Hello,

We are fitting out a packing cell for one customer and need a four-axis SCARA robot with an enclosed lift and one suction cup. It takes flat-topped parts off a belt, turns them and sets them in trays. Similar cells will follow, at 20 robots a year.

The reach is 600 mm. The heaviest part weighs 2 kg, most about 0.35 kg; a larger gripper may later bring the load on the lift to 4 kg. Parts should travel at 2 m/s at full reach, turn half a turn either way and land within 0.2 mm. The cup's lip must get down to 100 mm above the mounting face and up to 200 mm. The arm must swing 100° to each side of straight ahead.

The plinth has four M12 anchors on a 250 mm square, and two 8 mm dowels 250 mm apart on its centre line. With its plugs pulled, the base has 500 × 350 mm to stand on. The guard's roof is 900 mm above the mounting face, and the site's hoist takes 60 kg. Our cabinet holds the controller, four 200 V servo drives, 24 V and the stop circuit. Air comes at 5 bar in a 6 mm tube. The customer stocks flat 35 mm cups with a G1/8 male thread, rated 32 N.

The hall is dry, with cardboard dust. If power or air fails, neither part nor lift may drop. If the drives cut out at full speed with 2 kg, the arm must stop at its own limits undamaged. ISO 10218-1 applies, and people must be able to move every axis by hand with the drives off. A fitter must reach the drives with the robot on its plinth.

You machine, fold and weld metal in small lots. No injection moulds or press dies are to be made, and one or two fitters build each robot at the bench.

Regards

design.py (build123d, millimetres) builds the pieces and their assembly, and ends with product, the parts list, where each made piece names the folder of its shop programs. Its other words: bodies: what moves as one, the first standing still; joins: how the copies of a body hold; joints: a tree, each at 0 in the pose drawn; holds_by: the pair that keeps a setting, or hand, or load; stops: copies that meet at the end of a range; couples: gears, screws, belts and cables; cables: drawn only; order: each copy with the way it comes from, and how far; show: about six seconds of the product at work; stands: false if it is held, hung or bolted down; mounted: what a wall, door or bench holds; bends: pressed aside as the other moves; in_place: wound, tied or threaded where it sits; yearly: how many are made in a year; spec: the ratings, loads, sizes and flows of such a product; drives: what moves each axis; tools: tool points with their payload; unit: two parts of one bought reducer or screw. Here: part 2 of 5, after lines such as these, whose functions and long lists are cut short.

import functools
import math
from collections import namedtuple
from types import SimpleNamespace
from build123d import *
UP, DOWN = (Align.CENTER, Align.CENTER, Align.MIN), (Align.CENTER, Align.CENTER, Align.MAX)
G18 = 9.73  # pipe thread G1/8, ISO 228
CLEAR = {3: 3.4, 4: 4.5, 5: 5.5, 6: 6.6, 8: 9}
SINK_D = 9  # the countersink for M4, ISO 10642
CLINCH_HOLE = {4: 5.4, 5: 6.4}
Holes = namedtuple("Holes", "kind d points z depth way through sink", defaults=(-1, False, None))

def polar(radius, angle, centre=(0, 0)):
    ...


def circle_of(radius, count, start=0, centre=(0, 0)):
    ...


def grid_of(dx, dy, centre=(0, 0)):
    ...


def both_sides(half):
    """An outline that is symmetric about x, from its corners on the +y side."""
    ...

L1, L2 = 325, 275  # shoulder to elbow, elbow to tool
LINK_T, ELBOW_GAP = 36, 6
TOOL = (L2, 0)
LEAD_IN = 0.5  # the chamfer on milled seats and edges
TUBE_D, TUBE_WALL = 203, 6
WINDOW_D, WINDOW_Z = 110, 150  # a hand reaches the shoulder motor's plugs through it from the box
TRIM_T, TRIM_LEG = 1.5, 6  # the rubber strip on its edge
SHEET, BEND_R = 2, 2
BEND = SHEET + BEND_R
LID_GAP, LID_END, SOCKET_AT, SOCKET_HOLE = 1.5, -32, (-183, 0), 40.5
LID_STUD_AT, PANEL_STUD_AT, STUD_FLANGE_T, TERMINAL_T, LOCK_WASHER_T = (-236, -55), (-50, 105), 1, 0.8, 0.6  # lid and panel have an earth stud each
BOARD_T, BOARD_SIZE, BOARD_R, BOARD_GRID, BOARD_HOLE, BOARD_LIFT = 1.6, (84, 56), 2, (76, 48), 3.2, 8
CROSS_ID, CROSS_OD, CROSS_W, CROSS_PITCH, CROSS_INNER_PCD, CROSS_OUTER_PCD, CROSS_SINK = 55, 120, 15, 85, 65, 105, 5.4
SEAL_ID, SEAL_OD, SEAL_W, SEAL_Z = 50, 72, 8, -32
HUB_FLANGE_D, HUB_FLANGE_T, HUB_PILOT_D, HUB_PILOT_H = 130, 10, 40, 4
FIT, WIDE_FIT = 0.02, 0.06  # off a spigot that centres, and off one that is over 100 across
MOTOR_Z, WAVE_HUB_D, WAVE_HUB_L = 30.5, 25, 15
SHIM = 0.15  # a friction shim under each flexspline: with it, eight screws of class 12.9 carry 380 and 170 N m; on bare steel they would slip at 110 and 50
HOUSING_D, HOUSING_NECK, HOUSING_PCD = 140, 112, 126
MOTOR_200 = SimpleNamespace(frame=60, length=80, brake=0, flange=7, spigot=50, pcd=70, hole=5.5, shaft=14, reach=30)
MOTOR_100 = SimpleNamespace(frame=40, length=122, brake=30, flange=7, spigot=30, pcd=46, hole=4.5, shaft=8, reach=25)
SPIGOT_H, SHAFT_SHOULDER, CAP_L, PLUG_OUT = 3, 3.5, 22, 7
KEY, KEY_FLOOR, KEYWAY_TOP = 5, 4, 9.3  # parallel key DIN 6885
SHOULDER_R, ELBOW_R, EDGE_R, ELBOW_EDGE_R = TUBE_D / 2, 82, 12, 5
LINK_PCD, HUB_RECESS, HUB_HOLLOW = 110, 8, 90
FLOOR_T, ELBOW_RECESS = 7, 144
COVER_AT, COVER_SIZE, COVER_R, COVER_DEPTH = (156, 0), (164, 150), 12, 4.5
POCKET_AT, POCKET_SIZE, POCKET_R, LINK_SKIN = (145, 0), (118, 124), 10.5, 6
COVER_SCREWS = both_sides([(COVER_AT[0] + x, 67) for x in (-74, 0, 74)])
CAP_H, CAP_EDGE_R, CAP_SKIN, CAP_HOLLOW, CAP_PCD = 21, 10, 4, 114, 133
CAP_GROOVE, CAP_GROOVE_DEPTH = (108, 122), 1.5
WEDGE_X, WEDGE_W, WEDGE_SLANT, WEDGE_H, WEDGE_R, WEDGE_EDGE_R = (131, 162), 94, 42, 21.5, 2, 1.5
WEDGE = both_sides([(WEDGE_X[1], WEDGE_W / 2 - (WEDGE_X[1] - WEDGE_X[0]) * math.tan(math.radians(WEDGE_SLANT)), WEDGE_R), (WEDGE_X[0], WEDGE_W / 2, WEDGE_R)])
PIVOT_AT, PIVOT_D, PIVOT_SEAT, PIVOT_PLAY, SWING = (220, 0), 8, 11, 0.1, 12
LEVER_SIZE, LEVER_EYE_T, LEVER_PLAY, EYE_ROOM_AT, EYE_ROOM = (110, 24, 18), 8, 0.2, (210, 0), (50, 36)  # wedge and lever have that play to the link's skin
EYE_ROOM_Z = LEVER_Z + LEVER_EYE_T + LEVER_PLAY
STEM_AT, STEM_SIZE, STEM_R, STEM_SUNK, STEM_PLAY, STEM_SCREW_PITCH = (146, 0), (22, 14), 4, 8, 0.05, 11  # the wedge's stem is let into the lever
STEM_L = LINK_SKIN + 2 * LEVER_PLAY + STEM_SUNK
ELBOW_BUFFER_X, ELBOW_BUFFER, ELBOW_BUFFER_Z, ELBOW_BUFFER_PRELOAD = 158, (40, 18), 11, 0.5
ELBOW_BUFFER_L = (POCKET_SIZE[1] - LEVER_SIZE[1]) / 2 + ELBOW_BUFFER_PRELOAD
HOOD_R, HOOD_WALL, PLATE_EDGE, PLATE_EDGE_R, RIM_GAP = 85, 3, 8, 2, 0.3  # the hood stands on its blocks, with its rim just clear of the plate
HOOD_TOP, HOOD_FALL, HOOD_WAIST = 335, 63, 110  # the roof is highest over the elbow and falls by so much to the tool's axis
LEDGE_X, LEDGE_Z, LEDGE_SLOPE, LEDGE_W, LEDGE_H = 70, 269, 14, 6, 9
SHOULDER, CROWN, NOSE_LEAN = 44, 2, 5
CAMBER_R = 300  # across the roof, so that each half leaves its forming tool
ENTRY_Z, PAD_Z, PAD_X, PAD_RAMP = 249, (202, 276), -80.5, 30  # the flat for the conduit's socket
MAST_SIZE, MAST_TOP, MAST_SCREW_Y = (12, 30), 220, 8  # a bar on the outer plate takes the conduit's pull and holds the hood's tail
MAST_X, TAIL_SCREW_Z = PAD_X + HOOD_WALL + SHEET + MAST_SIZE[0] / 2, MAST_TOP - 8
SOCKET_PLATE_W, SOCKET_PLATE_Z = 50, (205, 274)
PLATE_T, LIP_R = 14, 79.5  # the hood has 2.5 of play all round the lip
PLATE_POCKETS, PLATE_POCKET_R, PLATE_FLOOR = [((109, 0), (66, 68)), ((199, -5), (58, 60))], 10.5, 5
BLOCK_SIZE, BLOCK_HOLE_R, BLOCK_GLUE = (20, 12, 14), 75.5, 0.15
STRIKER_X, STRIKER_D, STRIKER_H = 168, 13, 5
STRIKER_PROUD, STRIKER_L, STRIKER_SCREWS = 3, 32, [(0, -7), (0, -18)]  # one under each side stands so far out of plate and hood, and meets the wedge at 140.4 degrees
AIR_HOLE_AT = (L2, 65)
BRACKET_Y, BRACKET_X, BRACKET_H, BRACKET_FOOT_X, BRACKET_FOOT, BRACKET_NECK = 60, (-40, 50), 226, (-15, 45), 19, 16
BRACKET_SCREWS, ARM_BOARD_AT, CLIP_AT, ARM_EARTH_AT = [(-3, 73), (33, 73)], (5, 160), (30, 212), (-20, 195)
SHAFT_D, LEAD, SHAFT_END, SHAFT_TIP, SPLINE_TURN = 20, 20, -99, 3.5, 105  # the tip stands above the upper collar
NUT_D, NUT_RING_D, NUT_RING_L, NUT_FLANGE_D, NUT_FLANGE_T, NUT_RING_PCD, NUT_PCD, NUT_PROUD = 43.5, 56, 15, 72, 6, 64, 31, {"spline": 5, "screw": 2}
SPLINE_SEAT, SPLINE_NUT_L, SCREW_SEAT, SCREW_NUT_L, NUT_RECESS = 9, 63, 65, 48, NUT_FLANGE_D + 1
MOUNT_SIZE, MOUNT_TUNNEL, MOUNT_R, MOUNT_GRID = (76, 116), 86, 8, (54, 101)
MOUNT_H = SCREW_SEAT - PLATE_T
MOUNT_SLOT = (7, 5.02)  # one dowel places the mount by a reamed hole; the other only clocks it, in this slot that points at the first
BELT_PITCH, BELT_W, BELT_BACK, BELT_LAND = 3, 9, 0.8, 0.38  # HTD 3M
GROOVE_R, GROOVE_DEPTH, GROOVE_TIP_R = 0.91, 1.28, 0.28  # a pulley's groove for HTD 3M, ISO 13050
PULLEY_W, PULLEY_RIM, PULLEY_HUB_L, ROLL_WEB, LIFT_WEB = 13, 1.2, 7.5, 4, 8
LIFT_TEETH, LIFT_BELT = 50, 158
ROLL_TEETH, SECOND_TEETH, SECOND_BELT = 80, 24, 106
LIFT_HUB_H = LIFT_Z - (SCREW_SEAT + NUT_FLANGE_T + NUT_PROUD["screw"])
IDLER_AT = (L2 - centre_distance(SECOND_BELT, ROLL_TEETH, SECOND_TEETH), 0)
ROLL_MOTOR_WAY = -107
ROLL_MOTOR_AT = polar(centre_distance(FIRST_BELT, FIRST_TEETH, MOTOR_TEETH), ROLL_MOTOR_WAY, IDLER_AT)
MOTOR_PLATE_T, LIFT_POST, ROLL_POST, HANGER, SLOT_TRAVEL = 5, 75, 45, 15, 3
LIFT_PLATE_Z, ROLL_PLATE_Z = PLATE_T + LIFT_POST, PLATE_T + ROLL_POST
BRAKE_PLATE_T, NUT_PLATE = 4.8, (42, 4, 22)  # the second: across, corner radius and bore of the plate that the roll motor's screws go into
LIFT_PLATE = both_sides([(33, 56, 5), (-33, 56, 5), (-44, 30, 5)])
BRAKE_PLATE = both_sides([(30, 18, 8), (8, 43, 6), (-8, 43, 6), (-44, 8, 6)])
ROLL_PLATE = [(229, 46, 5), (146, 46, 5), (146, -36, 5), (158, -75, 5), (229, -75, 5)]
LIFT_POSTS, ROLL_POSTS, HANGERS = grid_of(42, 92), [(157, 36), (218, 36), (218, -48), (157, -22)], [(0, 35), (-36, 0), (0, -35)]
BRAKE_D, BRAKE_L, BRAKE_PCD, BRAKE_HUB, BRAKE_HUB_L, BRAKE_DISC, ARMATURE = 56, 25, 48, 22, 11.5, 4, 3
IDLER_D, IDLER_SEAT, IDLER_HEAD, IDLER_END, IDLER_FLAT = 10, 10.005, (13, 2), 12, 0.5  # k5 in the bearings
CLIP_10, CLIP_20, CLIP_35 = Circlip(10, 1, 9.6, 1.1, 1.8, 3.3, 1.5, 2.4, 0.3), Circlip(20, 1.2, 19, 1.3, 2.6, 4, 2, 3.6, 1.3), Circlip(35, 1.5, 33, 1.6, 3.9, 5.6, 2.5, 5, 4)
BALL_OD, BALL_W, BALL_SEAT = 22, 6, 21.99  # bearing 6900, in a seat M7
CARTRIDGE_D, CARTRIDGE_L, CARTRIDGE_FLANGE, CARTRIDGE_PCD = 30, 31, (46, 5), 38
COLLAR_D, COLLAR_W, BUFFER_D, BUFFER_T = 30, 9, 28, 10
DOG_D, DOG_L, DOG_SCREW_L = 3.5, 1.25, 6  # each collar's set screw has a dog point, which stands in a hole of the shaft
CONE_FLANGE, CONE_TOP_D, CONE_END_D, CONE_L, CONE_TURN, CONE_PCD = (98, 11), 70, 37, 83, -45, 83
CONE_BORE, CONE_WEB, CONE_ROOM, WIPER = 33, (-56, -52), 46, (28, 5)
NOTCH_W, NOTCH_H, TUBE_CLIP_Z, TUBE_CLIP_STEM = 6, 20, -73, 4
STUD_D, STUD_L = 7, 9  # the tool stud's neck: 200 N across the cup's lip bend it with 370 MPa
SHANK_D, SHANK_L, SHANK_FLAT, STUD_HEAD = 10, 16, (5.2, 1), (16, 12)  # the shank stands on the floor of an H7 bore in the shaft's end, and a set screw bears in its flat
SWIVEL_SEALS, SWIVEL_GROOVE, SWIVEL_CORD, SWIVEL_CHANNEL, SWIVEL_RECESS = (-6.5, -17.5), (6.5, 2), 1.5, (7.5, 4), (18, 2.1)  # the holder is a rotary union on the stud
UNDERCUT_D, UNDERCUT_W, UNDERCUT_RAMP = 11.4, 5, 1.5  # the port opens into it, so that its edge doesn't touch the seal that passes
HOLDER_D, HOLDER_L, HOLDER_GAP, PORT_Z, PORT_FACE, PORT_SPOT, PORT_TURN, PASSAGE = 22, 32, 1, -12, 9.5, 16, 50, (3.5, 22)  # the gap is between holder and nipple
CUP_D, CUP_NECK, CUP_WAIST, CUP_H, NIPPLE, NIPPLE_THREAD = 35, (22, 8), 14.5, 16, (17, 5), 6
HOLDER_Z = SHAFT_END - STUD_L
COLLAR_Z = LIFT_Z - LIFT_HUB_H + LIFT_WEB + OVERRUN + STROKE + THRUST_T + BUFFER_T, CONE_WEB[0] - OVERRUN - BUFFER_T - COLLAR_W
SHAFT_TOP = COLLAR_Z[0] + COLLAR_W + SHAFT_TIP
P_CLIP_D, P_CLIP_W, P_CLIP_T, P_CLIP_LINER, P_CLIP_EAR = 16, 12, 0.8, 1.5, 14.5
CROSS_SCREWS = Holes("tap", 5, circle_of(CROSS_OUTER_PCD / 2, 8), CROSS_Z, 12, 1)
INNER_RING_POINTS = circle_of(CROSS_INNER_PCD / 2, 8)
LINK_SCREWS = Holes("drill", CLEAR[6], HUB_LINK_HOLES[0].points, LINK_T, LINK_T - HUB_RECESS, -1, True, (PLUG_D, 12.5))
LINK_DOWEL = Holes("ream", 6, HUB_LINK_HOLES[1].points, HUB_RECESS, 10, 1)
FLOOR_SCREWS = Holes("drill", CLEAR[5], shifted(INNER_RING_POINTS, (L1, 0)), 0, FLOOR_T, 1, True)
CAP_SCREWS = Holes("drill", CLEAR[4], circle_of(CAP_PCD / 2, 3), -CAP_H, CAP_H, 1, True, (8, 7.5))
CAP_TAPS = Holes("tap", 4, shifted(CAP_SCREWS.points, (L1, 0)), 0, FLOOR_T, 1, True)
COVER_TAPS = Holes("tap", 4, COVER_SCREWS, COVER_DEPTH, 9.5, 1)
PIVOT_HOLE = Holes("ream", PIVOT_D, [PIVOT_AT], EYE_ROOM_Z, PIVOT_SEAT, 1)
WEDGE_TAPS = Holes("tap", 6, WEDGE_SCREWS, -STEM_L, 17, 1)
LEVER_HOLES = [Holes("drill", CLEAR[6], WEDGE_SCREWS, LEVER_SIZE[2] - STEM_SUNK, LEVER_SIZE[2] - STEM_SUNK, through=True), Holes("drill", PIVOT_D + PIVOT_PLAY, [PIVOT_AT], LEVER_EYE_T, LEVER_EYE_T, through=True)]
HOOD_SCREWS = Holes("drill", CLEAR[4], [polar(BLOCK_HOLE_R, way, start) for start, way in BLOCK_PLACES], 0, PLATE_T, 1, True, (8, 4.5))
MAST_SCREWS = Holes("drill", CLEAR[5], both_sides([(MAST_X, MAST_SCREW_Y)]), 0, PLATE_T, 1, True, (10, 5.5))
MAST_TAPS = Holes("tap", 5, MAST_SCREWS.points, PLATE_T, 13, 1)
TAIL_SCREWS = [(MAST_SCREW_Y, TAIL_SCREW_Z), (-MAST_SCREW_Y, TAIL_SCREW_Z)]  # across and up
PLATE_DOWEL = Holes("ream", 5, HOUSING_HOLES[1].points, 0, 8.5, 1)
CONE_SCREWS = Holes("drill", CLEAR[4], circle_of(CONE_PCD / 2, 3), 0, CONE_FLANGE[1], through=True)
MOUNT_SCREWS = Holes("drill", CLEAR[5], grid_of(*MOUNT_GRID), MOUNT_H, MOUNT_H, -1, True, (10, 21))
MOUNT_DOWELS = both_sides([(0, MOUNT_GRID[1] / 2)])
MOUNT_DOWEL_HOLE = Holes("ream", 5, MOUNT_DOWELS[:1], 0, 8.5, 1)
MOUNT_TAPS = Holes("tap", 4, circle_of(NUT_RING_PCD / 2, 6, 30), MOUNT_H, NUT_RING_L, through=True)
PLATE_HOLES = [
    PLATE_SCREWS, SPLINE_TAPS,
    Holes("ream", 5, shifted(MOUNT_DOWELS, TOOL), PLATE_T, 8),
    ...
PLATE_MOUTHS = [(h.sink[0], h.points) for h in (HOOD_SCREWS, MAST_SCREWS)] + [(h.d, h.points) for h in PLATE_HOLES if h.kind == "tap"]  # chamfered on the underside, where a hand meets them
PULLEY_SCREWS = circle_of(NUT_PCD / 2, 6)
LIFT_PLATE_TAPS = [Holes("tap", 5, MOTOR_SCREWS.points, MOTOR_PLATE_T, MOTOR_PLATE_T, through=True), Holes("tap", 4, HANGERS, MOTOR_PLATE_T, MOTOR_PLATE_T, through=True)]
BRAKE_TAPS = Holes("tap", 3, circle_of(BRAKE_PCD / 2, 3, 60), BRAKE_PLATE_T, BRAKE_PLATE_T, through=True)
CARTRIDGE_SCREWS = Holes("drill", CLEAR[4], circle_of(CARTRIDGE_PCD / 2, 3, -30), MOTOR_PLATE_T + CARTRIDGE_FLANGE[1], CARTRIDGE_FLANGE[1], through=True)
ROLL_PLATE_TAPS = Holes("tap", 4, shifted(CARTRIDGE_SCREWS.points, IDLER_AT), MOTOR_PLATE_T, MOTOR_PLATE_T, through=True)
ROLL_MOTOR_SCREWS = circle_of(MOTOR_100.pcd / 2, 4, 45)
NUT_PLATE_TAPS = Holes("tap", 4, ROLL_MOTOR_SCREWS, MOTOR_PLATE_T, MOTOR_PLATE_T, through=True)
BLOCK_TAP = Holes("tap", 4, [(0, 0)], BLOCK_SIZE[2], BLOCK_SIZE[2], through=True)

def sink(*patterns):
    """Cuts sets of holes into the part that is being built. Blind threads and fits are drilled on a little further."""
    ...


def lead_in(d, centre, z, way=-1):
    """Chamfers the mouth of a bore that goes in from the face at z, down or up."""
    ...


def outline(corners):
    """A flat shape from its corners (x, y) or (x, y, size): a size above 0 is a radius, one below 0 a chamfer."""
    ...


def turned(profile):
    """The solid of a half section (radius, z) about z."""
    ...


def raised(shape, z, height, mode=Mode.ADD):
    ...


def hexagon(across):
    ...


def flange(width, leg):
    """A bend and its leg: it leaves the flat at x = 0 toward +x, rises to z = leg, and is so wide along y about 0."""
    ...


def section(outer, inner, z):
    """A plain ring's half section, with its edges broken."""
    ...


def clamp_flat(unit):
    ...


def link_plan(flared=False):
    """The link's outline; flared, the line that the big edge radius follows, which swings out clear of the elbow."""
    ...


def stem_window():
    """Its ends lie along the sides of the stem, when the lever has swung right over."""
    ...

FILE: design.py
def make_inner_link():
    with BuildPart() as rounding:
        raised(link_plan(flared=True), -1, LINK_T + 1)
        fillet(rounding.edges().group_by(Axis.Z)[-1].sort_by(Axis.X)[:-1], EDGE_R)
    with BuildPart() as link:
        raised(link_plan(), 0, LINK_T)
        fillet(link.edges().group_by(Axis.Z)[-1], ELBOW_EDGE_R)
        chamfer(link.edges().group_by(Axis.Z)[0], LEAD_IN)
        add(rounding.part, mode=Mode.INTERSECT)
        Cylinder(HUB_FLANGE_D / 2, HUB_RECESS, align=UP, mode=Mode.SUBTRACT)
        Cylinder(HUB_HOLLOW / 2, LINK_T - LINK_SKIN, align=UP, mode=Mode.SUBTRACT)
        lead_in(HUB_FLANGE_D, (0, 0), 0, 1)
        with Locations((L1, 0, FLOOR_T)):
            Cylinder(ELBOW_RECESS / 2, LINK_T, align=UP, mode=Mode.SUBTRACT)
            Cylinder(HUB_PILOT_D / 2, FLOOR_T, align=DOWN, mode=Mode.SUBTRACT)
        lead_in(ELBOW_RECESS, (L1, 0), LINK_T)
        lead_in(HUB_PILOT_D, (L1, 0), FLOOR_T)
        with BuildSketch():
            with Locations((L1, 0)):
                Circle(CAP_GROOVE[1] / 2)
                Circle(CAP_GROOVE[0] / 2, mode=Mode.SUBTRACT)
        extrude(amount=CAP_GROOVE_DEPTH, mode=Mode.SUBTRACT)
        with BuildSketch():
            with Locations(COVER_AT):
                RectangleRounded(*COVER_SIZE, COVER_R)
        extrude(amount=COVER_DEPTH, mode=Mode.SUBTRACT)
        chamfer(link.edges(Select.LAST).group_by(Axis.Z)[0], LEAD_IN)
        for centre, size, depth in ((POCKET_AT, POCKET_SIZE, LINK_T - LINK_SKIN), (EYE_ROOM_AT, EYE_ROOM, EYE_ROOM_Z)):
            with BuildSketch():
                with Locations(centre):
                    RectangleRounded(*size, POCKET_R)
            extrude(amount=depth, mode=Mode.SUBTRACT)
        raised(stem_window(), LINK_T - LINK_SKIN, LINK_SKIN, Mode.SUBTRACT)
        sink(LINK_SCREWS, LINK_DOWEL, FLOOR_SCREWS, CAP_TAPS, COVER_TAPS, PIVOT_HOLE)
    return link.part


def cover_flat():
    with BuildSketch() as flat:
        with Locations(COVER_AT):
            RectangleRounded(COVER_SIZE[0] - 0.8, COVER_SIZE[1] - 0.8, COVER_R - 0.4)
        with Locations(*COVER_SCREWS):
            Circle(CLEAR[4] / 2, mode=Mode.SUBTRACT)
    return flat.sketch


def make_link_cover():
    with BuildPart() as cover:
        raised(cover_flat(), 0, SHEET)
    return cover.part


CAP_PROFILE = [(0, -CAP_H), (ELBOW_R, -CAP_H, CAP_EDGE_R), (ELBOW_R, 0, -0.6), (CAP_GROOVE[1] / 2 - 0.1, 0), (CAP_GROOVE[1] / 2 - 0.1, 1.2, -0.3), (CAP_HOLLOW / 2, 1.2, -0.3),
               (CAP_HOLLOW / 2, CAP_SKIN - CAP_H, 6), (0, CAP_SKIN - CAP_H)]


def make_elbow_cap():
    with BuildPart() as cap:
        add(turned(CAP_PROFILE))
        sink(CAP_SCREWS)
    return cap.part


def stem_plan(play=0):
    with BuildSketch() as flat:
        with Locations(STEM_AT):
            RectangleRounded(STEM_SIZE[0] + 2 * play, STEM_SIZE[1] + 2 * play, STEM_R + play)
    return flat.sketch


def make_elbow_stop():
    with BuildPart() as wedge:
        raised(outline(WEDGE), 0, WEDGE_H)
        fillet(wedge.edges().group_by(Axis.Z)[-1], WEDGE_EDGE_R)
        raised(stem_plan(), -STEM_L, STEM_L)
        chamfer(wedge.edges().group_by(Axis.Z)[0], LEAD_IN)
        sink(WEDGE_TAPS)
    return wedge.part


LEVER_STEP_X = POCKET_AT[0] + POCKET_SIZE[0] / 2 - 4  # its eye is thinner from here on, and lies under the pivot's seat


def lever_plan():
    length, width, _ = LEVER_SIZE
    with BuildSketch() as flat:
        with Locations((PIVOT_AT[0] - (length - width) / 2, 0)):
            SlotOverall(length, width)
    return flat.sketch


def make_stop_lever():
    length, _, high = LEVER_SIZE
    with BuildPart() as lever:
        raised(lever_plan(), 0, high)
        with Locations((LEVER_STEP_X, 0, LEVER_EYE_T)):
            Box(length, length, high, align=(Align.MIN, Align.CENTER, Align.MIN), mode=Mode.SUBTRACT)
        raised(stem_plan(STEM_PLAY), high - STEM_SUNK, STEM_SUNK, Mode.SUBTRACT)
        sink(*LEVER_HOLES)
    return lever.part


def make_elbow_buffer():
    """It is glued to the pocket's wall with its face on y = 0, and presses on the lever with the other."""
    with BuildPart() as buffer:
        Box(ELBOW_BUFFER[0], ELBOW_BUFFER_L, ELBOW_BUFFER[1], align=(Align.CENTER, Align.MIN, Align.MIN))
    return buffer.part


# ---------------------------------------------------------------- outer link
def plate_plan(radius):
    with BuildSketch() as flat:
        with Locations((L2 / 2, 0)):
            SlotCenterToCenter(L2, 2 * radius)
    return flat.sketch


def make_outer_plate():
    with BuildPart() as plate:
        raised(plate_plan(HOOD_R), 0, PLATE_EDGE)
        chamfer(plate.edges().group_by(Axis.Z)[-1], LEAD_IN)
        fillet(plate.edges().group_by(Axis.Z)[0], PLATE_EDGE_R)
        raised(plate_plan(LIP_R), PLATE_EDGE, PLATE_T - PLATE_EDGE)  # the hood drops over this lip
        chamfer(plate.edges().group_by(Axis.Z)[-1], LEAD_IN)
        Hole(HOUSING_NECK / 2)
        with Locations((L2, 0, PLATE_T)):
            CounterBoreHole(NUT_RING_D / 2, NUT_RECESS / 2, PLATE_T - SPLINE_SEAT)
        lead_in(HOUSING_NECK, (0, 0), 0, 1)
        lead_in(HOUSING_NECK, (0, 0), PLATE_T)
        lead_in(NUT_RECESS, TOOL, PLATE_T)
        lead_in(NUT_RING_D, TOOL, SPLINE_SEAT)
        lead_in(CLEAR[6], AIR_HOLE_AT, PLATE_T)
        lead_in(CLEAR[6], AIR_HOLE_AT, 0, 1)
        with BuildSketch(Plane.XY.offset(PLATE_FLOOR)):
            for centre, size in PLATE_POCKETS:
                with Locations(centre):
                    RectangleRounded(*size, PLATE_POCKET_R)
        extrude(amount=PLATE_T, mode=Mode.SUBTRACT)
        chamfer(plate.edges(Select.LAST).group_by(Axis.Z)[-1], LEAD_IN)
        sink(HOOD_SCREWS, MAST_SCREWS, PLATE_DOWEL, *PLATE_HOLES)
        for d, points in PLATE_MOUTHS:
            for point in points:
                lead_in(d, point, 0, 1)
    return plate.part


def hood_column(x, y, nx, ny, foot):
    """One line of the hood's skin, from a point of its plan with the outward way nx, ny: up the wall, over the ledge and the shoulder, to the crest."""
    roof = lambda at, across: HOOD_TOP - HOOD_FALL * (at / L2) ** 2 - across ** 2 / (2 * CAMBER_R)
    ease = lambda t: min(max(t, 0), 1) ** 2 * (3 - 2 * min(max(t, 0), 1))
    inset = lambda d: (x - nx * d, y - ny * d)
    nose = max(nx, 0) ** 2
    ledge, lean = LEDGE_W * ease((x - LEDGE_X + 20) / 80) * (1 - 0.75 * nose), NOSE_LEAN * nose
    crease = LEDGE_Z - math.tan(math.radians(LEDGE_SLOPE)) * (x - LEDGE_X + math.hypot(x - LEDGE_X, 16)) / 2
    wall = [(x, y, foot + (HOOD_WAIST - foot) * k / 3) for k in range(3)]
    wall += [(*inset(lean * t * t), HOOD_WAIST + (crease - HOOD_WAIST) * t) for t in (0, 0.35, 0.68)]
    step = [(*inset(lean * (1 + h / 45) + ledge * ease(h / LEDGE_H + 0.5) + 0.2 * nose * max(h, 0)), crease + h) for h in (-15, -8, -4.5, -2.2, 0, 2.2, 4.5, LEDGE_H)]
    shoulder = []
    for a in map(math.radians, (9, 19, 30, 42, 54, 66, 78, 90)):
        px, py = inset(1.2 * lean + ledge + SHOULDER * (1 - math.cos(a) ** 0.85) + nose * (2 + 2 * math.sin(a)))
        shoulder.append((px, py, crease + LEDGE_H + (roof(px, min(abs(py), HOOD_R - SHOULDER - LEDGE_W)) - CROWN - crease - LEDGE_H) * math.sin(a)))
    along = lambda share: L2 / 2 + (px - L2 / 2) * share
    top = [(along(sx), py * sy, roof(along(sx), py * sy) - CROWN * sx ** 12) for sx, sy in ((0.95, 0.8), (0.87, 0.62), (0.72, 0.5), (0.5, 0.4), (0.28, 0.32), (0.14, 0.25))]
    crest = (along(0.08), py * 0.18, roof(L2 / 2, 0) - HOOD_FALL / L2 * (along(0.08) - L2 / 2))
    return [Vector(p) for p in (*wall, *step, *shoulder, *top, crest)]


@functools.cache
def hood_body(wall, foot):
    """The solid inside the hood's skin, or inside its wall, from the height foot up."""
    nose = [(L2 + HOOD_R * math.cos(a), HOOD_R * math.sin(a), math.cos(a), math.sin(a)) for a in map(math.radians, range(0, 90, 12))]
    side = nose + [(L2 * (13.5 - k) / 14, HOOD_R, 0, 1) for k in range(14)] + [(L2 - x, y, -nx, ny) for x, y, nx, ny in nose[::-1]]
    plan = side + [(x, -y, nx, -ny) for x, y, nx, ny in side[-2:0:-1]]
    rings = list(zip(*[hood_column(*point, foot) for point in plan]))
    sections = []
    for j, ring in enumerate(rings):
        reach = 2 if 8 <= j <= 12 else 1  # the inside passes the ledge more gently
        below, above = rings[max(j - reach, 0)], rings[min(j + reach, len(rings) - 1)]
        outward = [(ring[(i + 1) % len(ring)] - ring[i - 1]).cross(above[i] - below[i]) if above is not ring else Vector(HOOD_FALL, 0, L2) for i in range(len(ring))]
        sections.append(Wire([Edge.make_spline([p - n.normalized() * wall for p, n in zip(ring, outward)], periodic=True, parameters=list(range(len(ring) + 1)))]))
    return Solid.make_loft(sections)


def pad_cut(wall):
    """What the flat for the conduit's socket takes off the hood's tail."""
    corner = (PAD_X + wall, (PAD_Z[1] - PAD_Z[0]) / 2 + wall * math.tan(math.radians(PAD_RAMP / 2)))
    with BuildPart() as cut:
        extrude(Plane.XZ * Pos(0, sum(PAD_Z) / 2) * outline(both_sides([corner, polar(24, 90 + PAD_RAMP, corner)])), HOOD_R, both=True)
    return cut.part


def hood_skin(wall, foot):
    with BuildPart() as skin:
        add(hood_body(wall, foot))
        add(pad_cut(wall), mode=Mode.SUBTRACT)
    return skin.part


@functools.cache
def hood_shell():
    with BuildPart() as hood:
        add(hood_skin(0, PLATE_EDGE + RIM_GAP))
        add(hood_skin(HOOD_WALL, PLATE_EDGE - 2), mode=Mode.SUBTRACT)
        for d, points in ((SOCKET_HOLE, [(0, ENTRY_Z)]), (CLEAR[4], TAIL_SCREWS)):
            with Locations(*[Location((PAD_X, y, z), (0, 90, 0)) for y, z in points]):
                Cylinder(d / 2, 20, mode=Mode.SUBTRACT)
    return hood.part


def hood_half(side):
    """The hood is vacuum-formed in two halves; their seam, along the crest, is hot-gas welded from both sides, filled and painted over"""
    with BuildPart() as half:
        add(hood_shell())
        split(bisect_by=Plane.XZ, keep=side)
    return half.part


def make_hood():
    return hood_half(Keep.TOP)


def make_hood_far_half():
    return hood_half(Keep.BOTTOM)


def socket_plate_flat():
    """Across the link and up: it lies inside the hood's flat, and ties the socket's bush to the mast."""
    with BuildSketch() as flat:
        with Locations((0, sum(SOCKET_PLATE_Z) / 2)):
            RectangleRounded(SOCKET_PLATE_W, SOCKET_PLATE_Z[1] - SOCKET_PLATE_Z[0], 6)
        for d, points in ((SOCKET_HOLE, [(0, ENTRY_Z)]), (CLEAR[4], TAIL_SCREWS)):
            with Locations(*points):
                Circle(d / 2, mode=Mode.SUBTRACT)
    return flat.sketch


def make_socket_plate():
    with BuildPart() as plate:
        raised(socket_plate_flat(), 0, SHEET)
    return plate.part


def make_conduit_mast():
    with BuildPart() as mast:
        with BuildSketch(Plane.XY.offset(PLATE_T)):
            with Locations((MAST_X, 0)):
                Rectangle(*MAST_SIZE)
        extrude(amount=MAST_TOP - PLATE_T)
        sink(MAST_TAPS)
        with Locations(*[Location((MAST_X, y, z), (0, 90, 0)) for y, z in TAIL_SCREWS]):  # M4
            Cylinder(4 / 2, 2 * MAST_SIZE[0], mode=Mode.SUBTRACT)
    return mast.part


def block_plan():
    """Its back, toward +x, is crowned, so that it beds in glue on the hood's side and in its nose alike."""
    back, half = HOOD_R - HOOD_WALL - BLOCK_GLUE - BLOCK_HOLE_R, BLOCK_SIZE[0] / 2
    return both_sides([(back, 3), (back - 0.6, half, 1), (back - BLOCK_SIZE[1], half, 2)])


def make_hood_block():
    with BuildPart() as block:
        raised(outline(block_plan()), 0, BLOCK_SIZE[2])
        sink(BLOCK_TAP)
    return block.part


def striker_plan():
    """Its round nose lies about the origin, and points to +y."""
    with BuildSketch() as flat:
        with Locations((0, (STRIKER_D - STRIKER_L) / 2)):
            SlotOverall(STRIKER_L, STRIKER_D, rotation=90)
    return flat.sketch


def make_striker():
    with BuildPart() as striker:
        raised(striker_plan(), -STRIKER_H, STRIKER_H)
        chamfer(striker.edges().group_by(Axis.Z)[0], LEAD_IN)
        with Locations(*[Location((x, y, -STRIKER_H), (180, 0, 0)) for x, y in STRIKER_SCREWS]):
            CounterSinkHole(CLEAR[4] / 2, SINK_D / 2, counter_sink_angle=90)
    return striker.part


def bracket_web():
    """The bracket's upright, as it lies flat: x along the link, y the height above the outer plate."""
    (back, front), (heel, toe) = BRACKET_X, BRACKET_FOOT_X
    return [(heel, BEND), (toe, BEND), (toe, BRACKET_NECK), (front, BRACKET_NECK + 10), (front, BRACKET_H, 5), (back, BRACKET_H, 5), (back, BRACKET_NECK + 50), (heel, BRACKET_NECK)]


BRACKET_HOLES = Holes("drill", CLEAR[3], grid_of(*BOARD_GRID, (ARM_BOARD_AT[0], ARM_BOARD_AT[1] - PLATE_T)), 0, SHEET, through=True)
BRACKET_NUTS = {5: (CLIP_AT[0], CLIP_AT[1] + P_CLIP_EAR - PLATE_T), 4: (ARM_EARTH_AT[0], ARM_EARTH_AT[1] - PLATE_T)}  # by their threads: the clip's and the earth's


def make_cable_bracket():
    with BuildPart() as bracket:
        raised(outline(bracket_web()), -SHEET, SHEET)
        with Locations(Location((sum(BRACKET_FOOT_X) / 2, BEND, 0), (180, 0, 90))):
            add(flange(BRACKET_FOOT_X[1] - BRACKET_FOOT_X[0], BRACKET_FOOT))
        with Locations(*[Location((x, 0, BRACKET_Y - y), (90, 0, 0)) for x, y in BRACKET_SCREWS]):
            Cylinder(CLEAR[5] / 2, 3 * SHEET, mode=Mode.SUBTRACT)
        for d, point in BRACKET_NUTS.items():
            with Locations(point):
                Hole(CLINCH_HOLE[d] / 2)
        sink(BRACKET_HOLES)
    return bracket.part


# ---------------------------------------------------------------- lift and roll
def mount_slot():
    with BuildSketch() as flat:
        with Locations(MOUNT_DOWELS[1]):
            SlotOverall(*MOUNT_SLOT, rotation=90)
    return flat.sketch


def make_screw_nut_mount():
    with BuildPart() as mount:
        with BuildSketch():
            RectangleRounded(*MOUNT_SIZE, MOUNT_R)
        extrude(amount=MOUNT_H)
        chamfer(mount.edges().group_by(Axis.Z)[-1], LEAD_IN)
        Box(2 * MOUNT_SIZE[0], MOUNT_TUNNEL, MOUNT_H - NUT_RING_L, align=UP, mode=Mode.SUBTRACT)  # over the roll pulley and its belt
        Hole(NUT_RING_D / 2)
        lead_in(NUT_RING_D, (0, 0), MOUNT_H)
        raised(mount_slot(), 0, MOUNT_DOWEL_HOLE.depth, Mode.SUBTRACT)
        chamfer(mount.edges(Select.LAST).group_by(Axis.Z)[0], LEAD_IN)
        sink(MOUNT_SCREWS, MOUNT_DOWEL_HOLE, MOUNT_TAPS)
    return mount.part


def tip_radius(teeth):
    return teeth * BELT_PITCH / math.tau - BELT_LAND


@functools.cache
def toothed(teeth):
    """A pulley's section, with a groove on +x: a round root, a tip radius on each side, and a land."""
    tip, pitch = tip_radius(teeth), 360 / teeth
    root, crest, apart = tip - GROOVE_DEPTH + GROOVE_R, tip - GROOVE_TIP_R, GROOVE_R + GROOVE_TIP_R  # the arcs' centres: from the axis, and from each other
    half = math.degrees(math.acos((root ** 2 + crest ** 2 - apart ** 2) / (2 * root * crest)))
    with BuildSketch() as flat:
        with BuildLine():
            for turn in (k * pitch for k in range(teeth)):
                flanks = [Vector(polar(root, turn)) * (GROOVE_TIP_R / apart) + Vector(polar(crest, turn + way * half)) * (GROOVE_R / apart) for way in (-1, 1)]
                RadiusArc(polar(tip, turn - half), flanks[0], -GROOVE_TIP_R)
                ThreePointArc(flanks[0], polar(tip - GROOVE_DEPTH, turn), flanks[1])
                RadiusArc(flanks[1], polar(tip, turn + half), -GROOVE_TIP_R)
                RadiusArc(polar(tip, turn + half), polar(tip, turn + pitch - half), -tip)
        make_face()
    return flat.sketch


def cut_teeth(teeth, z, width):
    """Cuts a rim that is turned oversize down to its teeth."""
    with BuildSketch(mode=Mode.PRIVATE) as waste:
        Circle(tip_radius(teeth) + 3)
        add(toothed(teeth), mode=Mode.SUBTRACT)
    raised(waste.sketch, z, width, Mode.SUBTRACT)


ROLL_RIM, LIFT_RIM = (tip_radius(teeth) + 1 for teeth in (ROLL_TEETH, LIFT_TEETH))
# The roll pulley centres on the spline nut's end by a lip, and is hollow for the screw nut's
ROLL_PULLEY_PROFILE = [(SHAFT_D / 2 + 0.5, 0), (NUT_D / 2 + FIT, 0), (NUT_D / 2 + FIT, -2, -0.3), (NUT_D / 2 + 3, -2, -0.3), (NUT_D / 2 + 3, 0), (ROLL_RIM, 0), (ROLL_RIM, PULLEY_W), (31, PULLEY_W, -0.5),
                       (31, ROLL_WEB, 1), (SHAFT_D / 2 + 0.5, ROLL_WEB)]
# The lift pulley centres in the screw nut's mouth by a spigot; the floor of its hollow, with the screws sunk in it, is the lift's lower stop
LIFT_FACE = LIFT_WEB - LIFT_HUB_H

LIFT_PULLEY_PROFILE = [(SHAFT_D / 2 + 0.5, -LIFT_HUB_H - 2, -0.3), (12.5 - FIT, -LIFT_HUB_H - 2, -0.3), (12.5 - FIT, -LIFT_HUB_H), (NUT_D / 2 - 0.5, -LIFT_HUB_H, -0.3), (NUT_D / 2 - 0.5, 0), (LIFT_RIM, 0), (LIFT_RIM, PULLEY_W),
                       (20, PULLEY_W, -0.3), (20, LIFT_FACE), (SHAFT_D / 2 + 0.5, LIFT_FACE)]
LIFT_PULLEY_HOLES = Holes("drill", CLEAR[4], PULLEY_SCREWS, LIFT_FACE, LIFT_WEB, -1, True, (8, 4.5))


def make_roll_pulley():
    with BuildPart() as pulley:
        add(turned(ROLL_PULLEY_PROFILE))
        cut_teeth(ROLL_TEETH, 0, PULLEY_W)
        with Locations(*[(x, y, ROLL_WEB) for x, y in PULLEY_SCREWS]):
            CounterSinkHole(CLEAR[4] / 2, SINK_D / 2, ROLL_WEB, counter_sink_angle=90)
    return pulley.part


def make_lift_pulley():
    with BuildPart() as pulley:
        add(turned(LIFT_PULLEY_PROFILE))
        cut_teeth(LIFT_TEETH, 0, PULLEY_W)
        sink(LIFT_PULLEY_HOLES)
    return pulley.part


def lift_plate_flat():
    with BuildSketch() as flat:
        add(outline(LIFT_PLATE))
        Circle(MOTOR_200.spigot / 2 + 0.15, mode=Mode.SUBTRACT)
        with Locations(*LIFT_POSTS):  # the belt is tightened in these
            SlotCenterToCenter(SLOT_TRAVEL, CLEAR[6], mode=Mode.SUBTRACT)
    return flat.sketch


def make_lift_motor_plate():
    with BuildPart() as plate:
        raised(lift_plate_flat(), 0, MOTOR_PLATE_T)
        sink(*LIFT_PLATE_TAPS)
    return plate.part


def brake_plate_flat():
    with BuildSketch() as flat:
        add(outline(BRAKE_PLATE))
        Circle(BRAKE_HUB / 2 + 1, mode=Mode.SUBTRACT)
        with Locations(*HANGERS):
            Circle(CLEAR[4] / 2, mode=Mode.SUBTRACT)
    return flat.sketch


def make_brake_plate():
    """Its underside is the brake's friction face: ground flat, and left bare."""
    with BuildPart() as plate:
        raised(brake_plate_flat(), 0, BRAKE_PLATE_T)
        sink(BRAKE_TAPS)
    return plate.part


def roll_plate_flat():
    with BuildSketch() as flat:
        add(outline(ROLL_PLATE))
        with Locations(IDLER_AT):
            Circle(CARTRIDGE_D / 2 + 0.15, mode=Mode.SUBTRACT)
        with Locations(*ROLL_POSTS):  # the second belt is tightened in these
            SlotCenterToCenter(SLOT_TRAVEL, CLEAR[6], mode=Mode.SUBTRACT)
        with Locations(ROLL_MOTOR_AT):  # and the first in these
            SlotCenterToCenter(SLOT_TRAVEL - 1, MOTOR_100.spigot + 0.3, rotation=ROLL_MOTOR_WAY, mode=Mode.SUBTRACT)
            with Locations(*ROLL_MOTOR_SCREWS):
                SlotCenterToCenter(SLOT_TRAVEL - 1, CLEAR[4], rotation=ROLL_MOTOR_WAY, mode=Mode.SUBTRACT)
    return flat.sketch


def make_roll_motor_plate():
    with BuildPart() as plate:
        raised(roll_plate_flat(), 0, MOTOR_PLATE_T)
        sink(ROLL_PLATE_TAPS)
    return plate.part


def nut_plate_flat():
    across, corner, bore = NUT_PLATE
    with BuildSketch() as flat:
        RectangleRounded(across, across, corner)
        Circle(bore / 2, mode=Mode.SUBTRACT)
    return flat.sketch


def make_roll_nut_plate():
    """It slides under the slots, so that the roll motor is freed and clamped from above."""
    with BuildPart() as plate:
        raised(nut_plate_flat(), 0, MOTOR_PLATE_T)
        sink(NUT_PLATE_TAPS)
    return plate.part


CARTRIDGE_PROFILE = [
    (BALL_SEAT / 2, 0, -0.4), (CARTRIDGE_D / 2, 0, -0.5), (CARTRIDGE_D / 2, MOTOR_PLATE_T), (CARTRIDGE_FLANGE[0] / 2, MOTOR_PLATE_T, -0.3), (CARTRIDGE_FLANGE[0] / 2, CARTRIDGE_SCREWS.z, -0.3),
    (CARTRIDGE_D / 2 - 0.5, CARTRIDGE_SCREWS.z), (CARTRIDGE_D / 2 - 0.5, CARTRIDGE_L, -0.5), (BALL_SEAT / 2, CARTRIDGE_L, -0.4), (BALL_SEAT / 2, CARTRIDGE_L - BALL_W), (9.5, CARTRIDGE_L - BALL_W), (9.5, 1 + BALL_W), (BALL_SEAT / 2, 1 + BALL_W)]
IDLER_TOP, CLIP_Z = ROLL_PLATE_Z + CARTRIDGE_L, ROLL_PLATE_Z + 1
IDLER_PROFILE = [
    (0, IDLER_END), ((IDLER_D - FIT) / 2, IDLER_END, -0.5), ((IDLER_D - FIT) / 2, CLIP_Z - CLIP_10.slot), (CLIP_10.groove / 2, CLIP_Z - CLIP_10.slot), (CLIP_10.groove / 2, CLIP_Z),
    ((IDLER_D - FIT) / 2, CLIP_Z), (IDLER_SEAT / 2, CLIP_Z + 1), (IDLER_SEAT / 2, IDLER_TOP), (IDLER_HEAD[0] / 2, IDLER_TOP), (IDLER_HEAD[0] / 2, IDLER_TOP + IDLER_HEAD[1], -0.5), (0, IDLER_TOP + IDLER_HEAD[1])]
IDLER_FLAT_END = ROLL_PLATE_Z - 2


def make_bearing_cartridge():
    with BuildPart() as cartridge:
        add(turned(CARTRIDGE_PROFILE))
        sink(CARTRIDGE_SCREWS)
    return cartridge.part


def make_intermediate_shaft():
    with BuildPart() as shaft:
        add(turned(IDLER_PROFILE))
        with Locations((IDLER_D / 2 - IDLER_FLAT, 0, IDLER_FLAT_END)):  # a flat for the pulleys' set screws
            Box(IDLER_D, IDLER_D, IDLER_FLAT_END, align=(Align.MIN, Align.CENTER, Align.MAX), mode=Mode.SUBTRACT)
    return shaft.part


COLLAR_PROFILE = section(COLLAR_D, SHAFT_D + 0.04, (0, COLLAR_W))


def make_stop_collar():
    with BuildPart() as collar:
        add(turned(COLLAR_PROFILE))
        with Locations(Location((0, 0, COLLAR_W / 2), (0, 90, 0))):  # M5 set screw
            Cylinder(5 / 2, COLLAR_D, align=UP, mode=Mode.SUBTRACT)
    return collar.part


BUFFER_PROFILE = section(BUFFER_D, SHAFT_D + 0.2, (0, BUFFER_T))


def make_buffer():
    return turned(BUFFER_PROFILE)


# ---------------------------------------------------------------- cone and tool
CONE_PROFILE = [
    (NUT_RING_D / 2 + FIT, 0, -0.5), (CONE_FLANGE[0] / 2, 0, -0.3), (CONE_FLANGE[0] / 2, -CONE_FLANGE[1], 1.5), (CONE_TOP_D / 2, -CONE_FLANGE[1], 1), (CONE_END_D / 2, -CONE_L, 0.8), (CONE_BORE / 2, -CONE_L, -0.3),
    (CONE_BORE / 2, CONE_WEB[0]), (SHAFT_D / 2 + 0.5, CONE_WEB[0]), (SHAFT_D / 2 + 0.5, CONE_WEB[1]), (WIPER[0] / 2, CONE_WEB[1]), (WIPER[0] / 2, CONE_WEB[1] + WIPER[1], -0.5),
    (CONE_ROOM / 2, CONE_WEB[1] + WIPER[1]), (CONE_ROOM / 2, -CONE_FLANGE[1]), (NUT_RING_D / 2 + FIT, -CONE_FLANGE[1])]


def make_cone():
    with BuildPart() as cone:
        add(turned(CONE_PROFILE))
        sink(CONE_SCREWS)
        with BuildSketch(Plane.YZ):  # the notch lets a key reach the lower collar's screw
            with Locations((0, -CONE_L)):
                SlotOverall(2 * NOTCH_H, NOTCH_W, rotation=90)
        extrude(amount=CONE_TOP_D, mode=Mode.SUBTRACT)
        with Locations(Location((0, 0, TUBE_CLIP_Z), (0, -90, 0))):  # M4, for the tube's clip
            Cylinder(TUBE_CLIP_STEM / 2, CONE_TOP_D, align=UP, mode=Mode.SUBTRACT)
    return cone.part


def ring_groove(radius, floor, middle, width):
    """Its corners in a half section that runs upward."""
    return [(radius, middle - width / 2), (floor, middle - width / 2), (floor, middle + width / 2), (radius, middle + width / 2)]


# Stud and holder have their zero at the holder's top
SPINDLE_R, HEAD_TOP, SHANK_TOP, SHANK_SCREW_Z = SHANK_D / 2 - FIT, STUD_HEAD[1] - HOLDER_L, STUD_L + SHANK_L, STUD_L + SHANK_L / 2
STUD_GROOVES = [(SWIVEL_GROOVE[0], SWIVEL_SEALS[1], SWIVEL_GROOVE[1]), (SWIVEL_CHANNEL[0], PORT_Z, SWIVEL_CHANNEL[1]), (SWIVEL_GROOVE[0], SWIVEL_SEALS[0], SWIVEL_GROOVE[1]),
                (CLIP_10.groove, 0.1 - SWIVEL_RECESS[1] + CLIP_10.slot / 2, CLIP_10.slot)]  # diameter, middle and width: seal, vacuum channel, seal, circlip
STUD_PROFILE = [(0, -HOLDER_L), (STUD_HEAD[0] / 2, -HOLDER_L, -0.3), (STUD_HEAD[0] / 2, HEAD_TOP, -0.3), (SPINDLE_R, HEAD_TOP), *[p for d, z, w in STUD_GROOVES for p in ring_groove(SPINDLE_R, d / 2, z, w)],
                (SPINDLE_R, 0), (STUD_D / 2, 0), (STUD_D / 2, STUD_L), ((SHANK_D - FIT) / 2, STUD_L), ((SHANK_D - FIT) / 2, SHANK_TOP, -1), (0, SHANK_TOP)]
STUD_HOLES = [Holes("tap", G18, [(0, 0)], -HOLDER_L, NIPPLE_THREAD + 1.5, 1), Holes("drill", PASSAGE[0], [(0, 0)], -HOLDER_L, PASSAGE[1], 1)]
UNDERCUT = [(d / 2, PORT_Z + way * (UNDERCUT_W / 2 + ramp)) for way, d, ramp in ((1, SHANK_D, UNDERCUT_RAMP), (1, UNDERCUT_D, 0), (-1, UNDERCUT_D, 0), (-1, SHANK_D, UNDERCUT_RAMP))]
HOLDER_PROFILE = [(STUD_HEAD[0] / 2 + 0.1, HOLDER_GAP - HOLDER_L, -0.3), (HOLDER_D / 2, HOLDER_GAP - HOLDER_L, -0.8), (HOLDER_D / 2, 0, -0.8), (SWIVEL_RECESS[0] / 2, 0), (SWIVEL_RECESS[0] / 2, -SWIVEL_RECESS[1]),
                  (SHANK_D / 2, -SWIVEL_RECESS[1]), *UNDERCUT, (SHANK_D / 2, HEAD_TOP, -0.6), (STUD_HEAD[0] / 2 + 0.1, HEAD_TOP)]
PORT_THREAD, CROSS_PASSAGE = 4, 3


def make_tool_stud():
    """It carries the cup and turns with the shaft; with its set screw out, the whole tool drops off."""
    with BuildPart() as stud:
        add(turned(STUD_PROFILE))
        sink(*STUD_HOLES)
        with Locations(Location((0, 0, PORT_Z), (0, 90, 0))):
            Cylinder(CROSS_PASSAGE / 2, SHANK_D, align=UP, mode=Mode.SUBTRACT)
        with Locations((SHANK_D / 2 - SHANK_FLAT[1], 0, SHANK_SCREW_Z)):
            Box(SHANK_D, SHANK_D, SHANK_FLAT[0], align=(Align.MIN, Align.CENTER, Align.CENTER), mode=Mode.SUBTRACT)
    return stud.part


def make_cup_holder():
    """A sleeve on the stud's two PTFE glide rings: its tube holds it back while the cup turns."""
    with BuildPart() as holder:
        add(turned(HOLDER_PROFILE))
        with Locations(Location((PORT_FACE, 0, PORT_Z), (0, 90, 0))):  # M5 vacuum port, on a spot face
            Cylinder(PORT_SPOT / 2, HOLDER_D, align=UP, mode=Mode.SUBTRACT)
            Cylinder(5 / 2, PORT_FACE, align=DOWN, mode=Mode.SUBTRACT)
    return holder.part


# ---------------------------------------------------------------- bought parts
@functools.cache
def cap_screw(d, length):
    """ISO 4762."""
    head, key = {3: (5.5, 2.5), 4: (7, 3), 5: (8.5, 4), 6: (10, 5), 8: (13, 6)}[d]
    with BuildPart() as screw:
        add(turned([(0, -length), (d / 2, -length, -0.1 * d), (d / 2, 0), (head / 2, 0), (head / 2, d, -0.1 * d), (0, d)]))
        raised(hexagon(key), 0.45 * d, d, Mode.SUBTRACT)
    return screw.part


@functools.cache
def button_screw(d, length):
    """ISO 7380."""
    head, high, key = 1.9 * d, 0.55 * d, {3: 2, 4: 2.5}[d]
    with BuildPart() as screw:
        with BuildSketch(Plane.XZ):
            with BuildLine():
                Polyline((0.39 * d, high), (0, high), (0, -length), (0.4 * d, -length), (d / 2, 0.1 * d - length), (d / 2, 0), (head / 2, 0), (head / 2, 0.08 * d))
                RadiusArc((0.39 * d, high), (head / 2, 0.08 * d), 1.1 * d)
            make_face()
        revolve(axis=Axis.Z)
        raised(hexagon(key), 0.2 * d, d, Mode.SUBTRACT)
    return screw.part


@functools.cache
def set_screw(d, length):
    """ISO 4026."""
    with BuildPart() as screw:
        add(turned([(0, -length), (d / 2, -length, -0.12 * d), (d / 2, 0), (0, 0)]))
        raised(hexagon(d / 2), -0.4 * length, d, Mode.SUBTRACT)
    return screw.part


@functools.cache
def dog_screw():
    """ISO 4028 M5, with the short dog point."""
    with BuildPart() as screw:
        add(turned([(0, -DOG_SCREW_L), (DOG_D / 2, -DOG_SCREW_L), (DOG_D / 2, DOG_L - DOG_SCREW_L), (5 / 2, DOG_L - DOG_SCREW_L, -0.5), (5 / 2, 0), (0, 0)]))
        raised(hexagon(2.5), -2, 2, Mode.SUBTRACT)
    return screw.part


@functools.cache
def sunk_screw(d, length):
    """ISO 10642."""
    with BuildPart() as screw:
        add(turned([(0, -length), (d / 2, -length, -0.1 * d), (d / 2, -0.62 * d), (1.12 * d, 0), (0, 0)]))
        raised(hexagon(2.5), -0.4 * d, d, Mode.SUBTRACT)
    return screw.part


@functools.cache
def hex_bolt(d, length, across, high):
    """ISO 4017."""
    with BuildPart() as bolt:
        raised(hexagon(across), 0, high)
        add(turned([(0, -length), (d / 2, -length, -0.075 * d), (d / 2, 0), (0, 0)]))
    return bolt.part


@functools.cache
def weld_stud():
    """ISO 13918 PT, M4 x 10."""
    return turned([(0, 0), (2.75, 0), (2.75, STUD_FLANGE_T, -0.25), (1.77, STUD_FLANGE_T), (1.77, 2), (2, 2), (2, 10, -0.4), (0, 10)])


@functools.cache
def lock_nut(d, across, high, overall):
    """ISO 10511."""
    with BuildPart() as nut:
        raised(hexagon(across), 0, high)
        add(turned([(0, high), (0.47 * across, high), (0.47 * across, overall, -0.4), (0, overall)]))
        Hole(d / 2)
    return nut.part


@functools.cache
def ring_of(outer, inner, high):
    """A washer, a bearing's ring or a plain sleeve."""
    return turned([(inner / 2, 0), (outer / 2, 0), (outer / 2, high), (inner / 2, high)])


@functools.cache
def dowel(d, length):
    return turned([(0, 0), (d / 2, 0, -0.1 * d), (d / 2, length, -0.1 * d), (0, length)])


@functools.cache
def hex_nut(d, across, high):
    with BuildPart() as nut:
        raised(hexagon(across), 0, high)
        Hole(d / 2)
    return nut.part


@functools.cache
def clinch_nut(d):
    shank, body = CLINCH_HOLE[d] / 2, {4: 7.9, 5: 8.7}[d] / 2
    return turned([(d / 2, -0.9), (shank, -0.9), (shank, 0), (body, 0), (body, 2), (d / 2, 2)])


@functools.cache
def standoff(d, length, across, stud):
    with BuildPart() as post:
        raised(hexagon(across), 0, length)
        Cylinder(d / 2, stud, align=DOWN)
        with Locations((0, 0, length)):
            Cylinder(d / 2, 2 * d, align=DOWN, mode=Mode.SUBTRACT)
    return post.part


@functools.cache
def parallel_key(length):
    """It lies in the keyway of a motor's shaft, along z from 0."""
    with BuildPart() as key:
        with BuildSketch(Plane.YZ.offset(KEY_FLOOR)):
            with Locations((0, length / 2)):
                SlotOverall(length, KEY, rotation=90)
        extrude(amount=KEY)
    return key.part


def keyed_bore(d):
    Hole(d / 2)
    Box(KEYWAY_TOP, KEY, 200, align=(Align.MIN, Align.CENTER, Align.CENTER), mode=Mode.SUBTRACT)


@functools.cache
def o_ring(bore, cord):
    with BuildPart() as ring:
        Torus((bore + cord) / 2, cord / 2)
    return ring.part


def friction_shim(unit):
    with BuildPart() as shim:
        raised(clamp_flat(unit), 0, SHIM)
    return shim.part


def make_window_trim():
    """A U-shaped strip, laid round the edge of the pedestal's window."""
    def band(grown, diameters):
        with BuildPart() as part:
            with BuildSketch(Plane.YZ):
                for d, mode in zip(diameters, (Mode.ADD, Mode.SUBTRACT)):
                    Circle(d / 2, mode=mode)
            extrude(amount=-TUBE_D)
            add(Pos(0, 0, -TUBE_D / 2) * ring_of(TUBE_D + 2 * grown, TUBE_D - 2 * (TUBE_WALL + grown), TUBE_D), mode=Mode.INTERSECT)
        return part.part

    with BuildPart() as trim:
        add(band(TRIM_T, (WINDOW_D + 2 * TRIM_LEG, WINDOW_D - 2 * TRIM_T)))
        add(band(0, (WINDOW_D + 4 * TRIM_LEG, WINDOW_D)), mode=Mode.SUBTRACT)
    return trim.part


@functools.cache
def circlip(size):
    """DIN 471, sprung into its groove."""
    inner, across = size.groove / 2, size.gap / 2 + size.hole
    with BuildPart() as ring:
        with BuildSketch():
            with Locations((0, 0.2 * size.back)):
                Circle(inner + 0.8 * size.back)
            Rectangle(2 * (across + size.hole), inner + size.lug, align=(Align.CENTER, Align.MAX))
            Circle(inner + size.lug, mode=Mode.INTERSECT)
            Circle(inner, mode=Mode.SUBTRACT)
            Rectangle(size.gap, 2 * size.d, align=(Align.CENTER, Align.MAX), mode=Mode.SUBTRACT)
            with Locations(*[(x, -math.sqrt((inner + size.lug - size.hole) ** 2 - x ** 2)) for x in (across, -across)]):
                Circle(size.hole / 2, mode=Mode.SUBTRACT)
        extrude(amount=size.t)
    return ring.part


@functools.cache
def cross_outer_ring():
    pitch, roller, mid = CROSS_PITCH / 2 + 0.25, 4.2, CROSS_W / 2
    with BuildPart() as ring:
        add(turned([(pitch, 0), (CROSS_OD / 2, 0, -0.75), (CROSS_OD / 2, CROSS_W, -0.75), (pitch, CROSS_W), (pitch, mid + roller), (pitch + roller, mid), (pitch, mid - roller)]))
        sink(Holes("drill", CLEAR[5], CROSS_SCREWS.points, 0, CROSS_W, 1, True, (9.5, CROSS_SINK)))
    return ring.part


@functools.cache
def cross_inner_ring():
    """The row of crossed rollers is drawn as one ridge on it."""
    pitch, roller, mid = CROSS_PITCH / 2, 4.2, CROSS_W / 2
    with BuildPart() as ring:
        add(turned([(CROSS_ID / 2, 0, -0.75), (pitch - 0.25, 0), (pitch - 0.25, mid - roller), (pitch + 0.2, mid - roller), (pitch + 0.2 + roller, mid), (pitch + 0.2, mid + roller), (pitch - 0.25, mid + roller),
                    (pitch - 0.25, CROSS_W), (CROSS_ID / 2, CROSS_W, -0.75)]))
        sink(Holes("tap", 5, INNER_RING_POINTS, CROSS_W, CROSS_W, through=True))
    return ring.part


@functools.cache
def make_lip_seal():
    r, h = SEAL_ID / 2, (SEAL_OD - SEAL_ID) / 2
    case = [(0.93, 0), (1, 0.1), (1, 0.9), (0.93, 1), (0.76, 1), (0.72, 0.95), (0.72, 0.28)]
    lip = [(0.3, 0.28), (0.25, 0.42), (0.4, 0.6), (0.4, 0.85), (0.3, 0.95), (0.23, 0.95), (0, 0.72), (0.2, 0.28), (0.22, 0)]
    return turned([(r + a * h, b * SEAL_W) for a, b in case] + [(r + a * SEAL_W, b * SEAL_W) for a, b in lip])


def make_wiper():
    r, out, high = SHAFT_D / 2, WIPER[0] / 2, WIPER[1]
    return turned([(r + 0.4, 0), (out, 0, -0.5), (out, high), (out - 1.2, high), (r + 2, 2.5), (r + 1.2, high), (r, high), (r, high - 1)])


def circular_spline(unit):
    """Its fine teeth are drawn as a smooth face."""
    with BuildPart() as ring:
        add(turned([(0.501 * unit.teeth_d, 0), (unit.od / 2, 0, -0.7), (unit.od / 2, unit.w, -0.7), (0.501 * unit.teeth_d, unit.w)]))
        sink(Holes("drill", unit.bolt + 0.5, unit.spline_holes.points, unit.w, unit.w))
    return ring.part


def flexspline(unit):
    r, t, low, boss = 0.4965 * unit.teeth_d, 0.012 * unit.teeth_d, -unit.depth, unit.boss / 2
    with BuildPart() as cup:
        add(turned([(unit.bore / 2, low, -0.5), (boss, low), (boss, low + t / 2), (r - 4 * t, low + t / 2), (r - t / 2, low + 4 * t), (r - t / 2, -t), (r, 0), (r, unit.w), (r - 1.5 * t, unit.w),
                    (r - 1.5 * t, low + 4.5 * t), (r - 4.5 * t, low + 1.5 * t), (boss, low + 1.5 * t), (boss, low + unit.boss_t), (unit.bore / 2, low + unit.boss_t)]))
        sink(Holes("drill", unit.bolt + 0.5, unit.cup_holes.points, low, unit.boss_t, 1))
    return cup.part


def wave_generator(unit):
    """Cam and thin ball bearing, on an Oldham coupling whose hub is keyed to the motor's shaft; the coupling's slides and the ellipse, a few tenths, aren't drawn"""
    ball, mid, high = 0.07 * unit.teeth_d, 0.41 * unit.teeth_d, unit.w - 0.3
    with BuildPart() as cam:
        add(turned([(0, 0), (0.475 * unit.teeth_d, 0, -0.4), (0.475 * unit.teeth_d, high), (mid + 0.4 * ball, high), (mid + 0.4 * ball, high / 2), (mid - 0.4 * ball, high / 2), (mid - 0.4 * ball, high),
                    (WAVE_HUB_D / 2, high), (WAVE_HUB_D / 2, WAVE_HUB_L), (0, WAVE_HUB_L)]))
        with Locations((0, 0, high / 2)), PolarLocations(mid, 23):
            Sphere(0.38 * ball)
        keyed_bore(MOTOR_200.shaft)
    return cam.part


def motor_plugs(motor):
    """Where the power, the encoder and the brake lead leave their plugs, toward +z."""
    x, y = motor.frame / 2 + PLUG_OUT, motor.frame / 6 + 1
    return (x, y, motor.length - CAP_L - motor.brake - 2), (x, -y, motor.length - 2), (0, -x, motor.length - CAP_L - 2)


def motor_section(motor):
    """The frame behind the flange: its corners are grooved for the screws."""
    with BuildSketch() as flat:
        Rectangle(motor.frame, motor.frame)
        with Locations(*circle_of(motor.pcd / 2 + 4, 4, 45)):
            Circle(motor.frame / 15 + 5.5, mode=Mode.SUBTRACT)
    return flat.sketch


def motor_plug(at):
    with Locations(Location((*at[:2], at[2] - 4), (0, 0, 0 if at[0] else -90)) * Pos(-0.5, 0, 0)):
        Box(2 * PLUG_OUT, 13, 15, align=DOWN)
    with Locations(at):
        Cylinder(4.5, 5, align=DOWN)


def motor_case(motor):
    """Face on z = 0, shaft toward -z."""
    rear = motor.length - CAP_L
    with BuildPart() as case:
        with BuildSketch():
            RectangleRounded(motor.frame, motor.frame, motor.frame / 15)
        extrude(amount=motor.flange)
        raised(motor_section(motor), motor.flange, rear - motor.flange)
        Cylinder((motor.spigot - FIT) / 2, SPIGOT_H, align=DOWN)
        Hole(motor.shaft / 2 + 2.03)  # the two ball bearings are drawn as these bores
        with Locations((0, 0, 10)):
            Cylinder(0.42 * motor.frame, rear - motor.brake - 18, align=UP, mode=Mode.SUBTRACT)
        sink(Holes("drill", motor.hole, circle_of(motor.pcd / 2, 4, 45), motor.flange, motor.flange))
        motor_plug(motor_plugs(motor)[0])
        if motor.brake:
            motor_plug(motor_plugs(motor)[2])
    return case.part


def motor_stator(motor):
    return Pos(0, 0, 12) * ring_of(0.84 * motor.frame, 0.5 * motor.frame + 1, motor.length - CAP_L - motor.brake - 22)


def motor_encoder(motor):
    rear = motor.length - CAP_L
    with BuildPart() as cap:
        raised(motor_section(motor), rear, CAP_L)
        with Locations((0, 0, rear)):
            Cylinder(0.33 * motor.frame, CAP_L - 8, align=UP, mode=Mode.SUBTRACT)
        motor_plug(motor_plugs(motor)[1])
    return cap.part


def motor_rotor(motor):
    """Shaft, magnets and the encoder's disc."""
    r, journal, core, rear = motor.shaft / 2, motor.shaft / 2 + 2, motor.frame / 4, motor.length - CAP_L
    with BuildPart() as rotor:
        add(turned([(0, -motor.reach), (r, -motor.reach, -0.5), (r, -SHAFT_SHOULDER), (journal, -SHAFT_SHOULDER), (journal, 10.05), (core, 10.05), (core, rear - motor.brake - 8.05), (journal, rear - motor.brake - 8.05),
                    (journal, rear + 5), (1.2 * core, rear + 5), (1.2 * core, rear + 7), (0, rear + 7)]))
        if motor is MOTOR_100:
            with Locations((r - IDLER_FLAT, 0, -SHAFT_SHOULDER - 1)):
                Box(r, 2 * r, motor.reach, align=(Align.MIN, Align.CENTER, Align.MAX), mode=Mode.SUBTRACT)
        else:
            with Locations((0, 0, 1.5 - motor.reach)):
                add(parallel_key(20), mode=Mode.SUBTRACT)
                Cylinder(5 / 2, 11, align=UP, mode=Mode.SUBTRACT)
                Cylinder(5 / 2, 2, align=DOWN, mode=Mode.SUBTRACT)
    return rotor.part


TOOL_SCREW = Rot(0, 0, PORT_TURN) * Location((SHAFT_D / 2, 0, HOLDER_Z + SHANK_SCREW_Z), (0, 90, 0))


def make_screw_spline():
    """Ordered with the tool's bore and its M5 screw, and a groove and a hole for each collar. Three spline grooves are drawn; the ball track of the screw isn't"""
    grooves = [p for z in (COLLAR_Z[1] - CLIP_20.slot / 2, COLLAR_Z[0] + COLLAR_W + CLIP_20.slot / 2) for p in ring_groove(SHAFT_D / 2, CLIP_20.groove / 2, z, CLIP_20.slot)]
    with BuildPart() as shaft:
        add(turned([(0, SHAFT_END + SHANK_L), (SHANK_D / 2, SHAFT_END + SHANK_L), (SHANK_D / 2, SHAFT_END, -0.3), (SHAFT_D / 2, SHAFT_END, -1), *grooves, (SHAFT_D / 2, SHAFT_TOP, -0.5), (0, SHAFT_TOP)]))
        with Locations((0, 0, SHAFT_END)), PolarLocations(SHAFT_D / 2 + 0.5, 3, start_angle=SPLINE_TURN):
            Cylinder(1.6, SHAFT_TOP - SHAFT_END, align=UP, mode=Mode.SUBTRACT)
        with Locations((0, 0, SHAFT_TOP)):
            Cylinder(7, SHAFT_TOP - SHAFT_END - 25, align=DOWN, mode=Mode.SUBTRACT)
        with Locations(TOOL_SCREW):
            Cylinder(5 / 2, SHAFT_D / 2, align=DOWN, mode=Mode.SUBTRACT)
        with Locations(*[Rot(0, 0, CONE_TURN) * Location((SHAFT_D / 2 - DOG_L - 0.5, 0, z + COLLAR_W / 2), (0, 90, 0)) for z in COLLAR_Z]):
            Cylinder(DOG_D / 2 + 0.05, SHAFT_D, align=UP, mode=Mode.SUBTRACT)
    return shaft.part
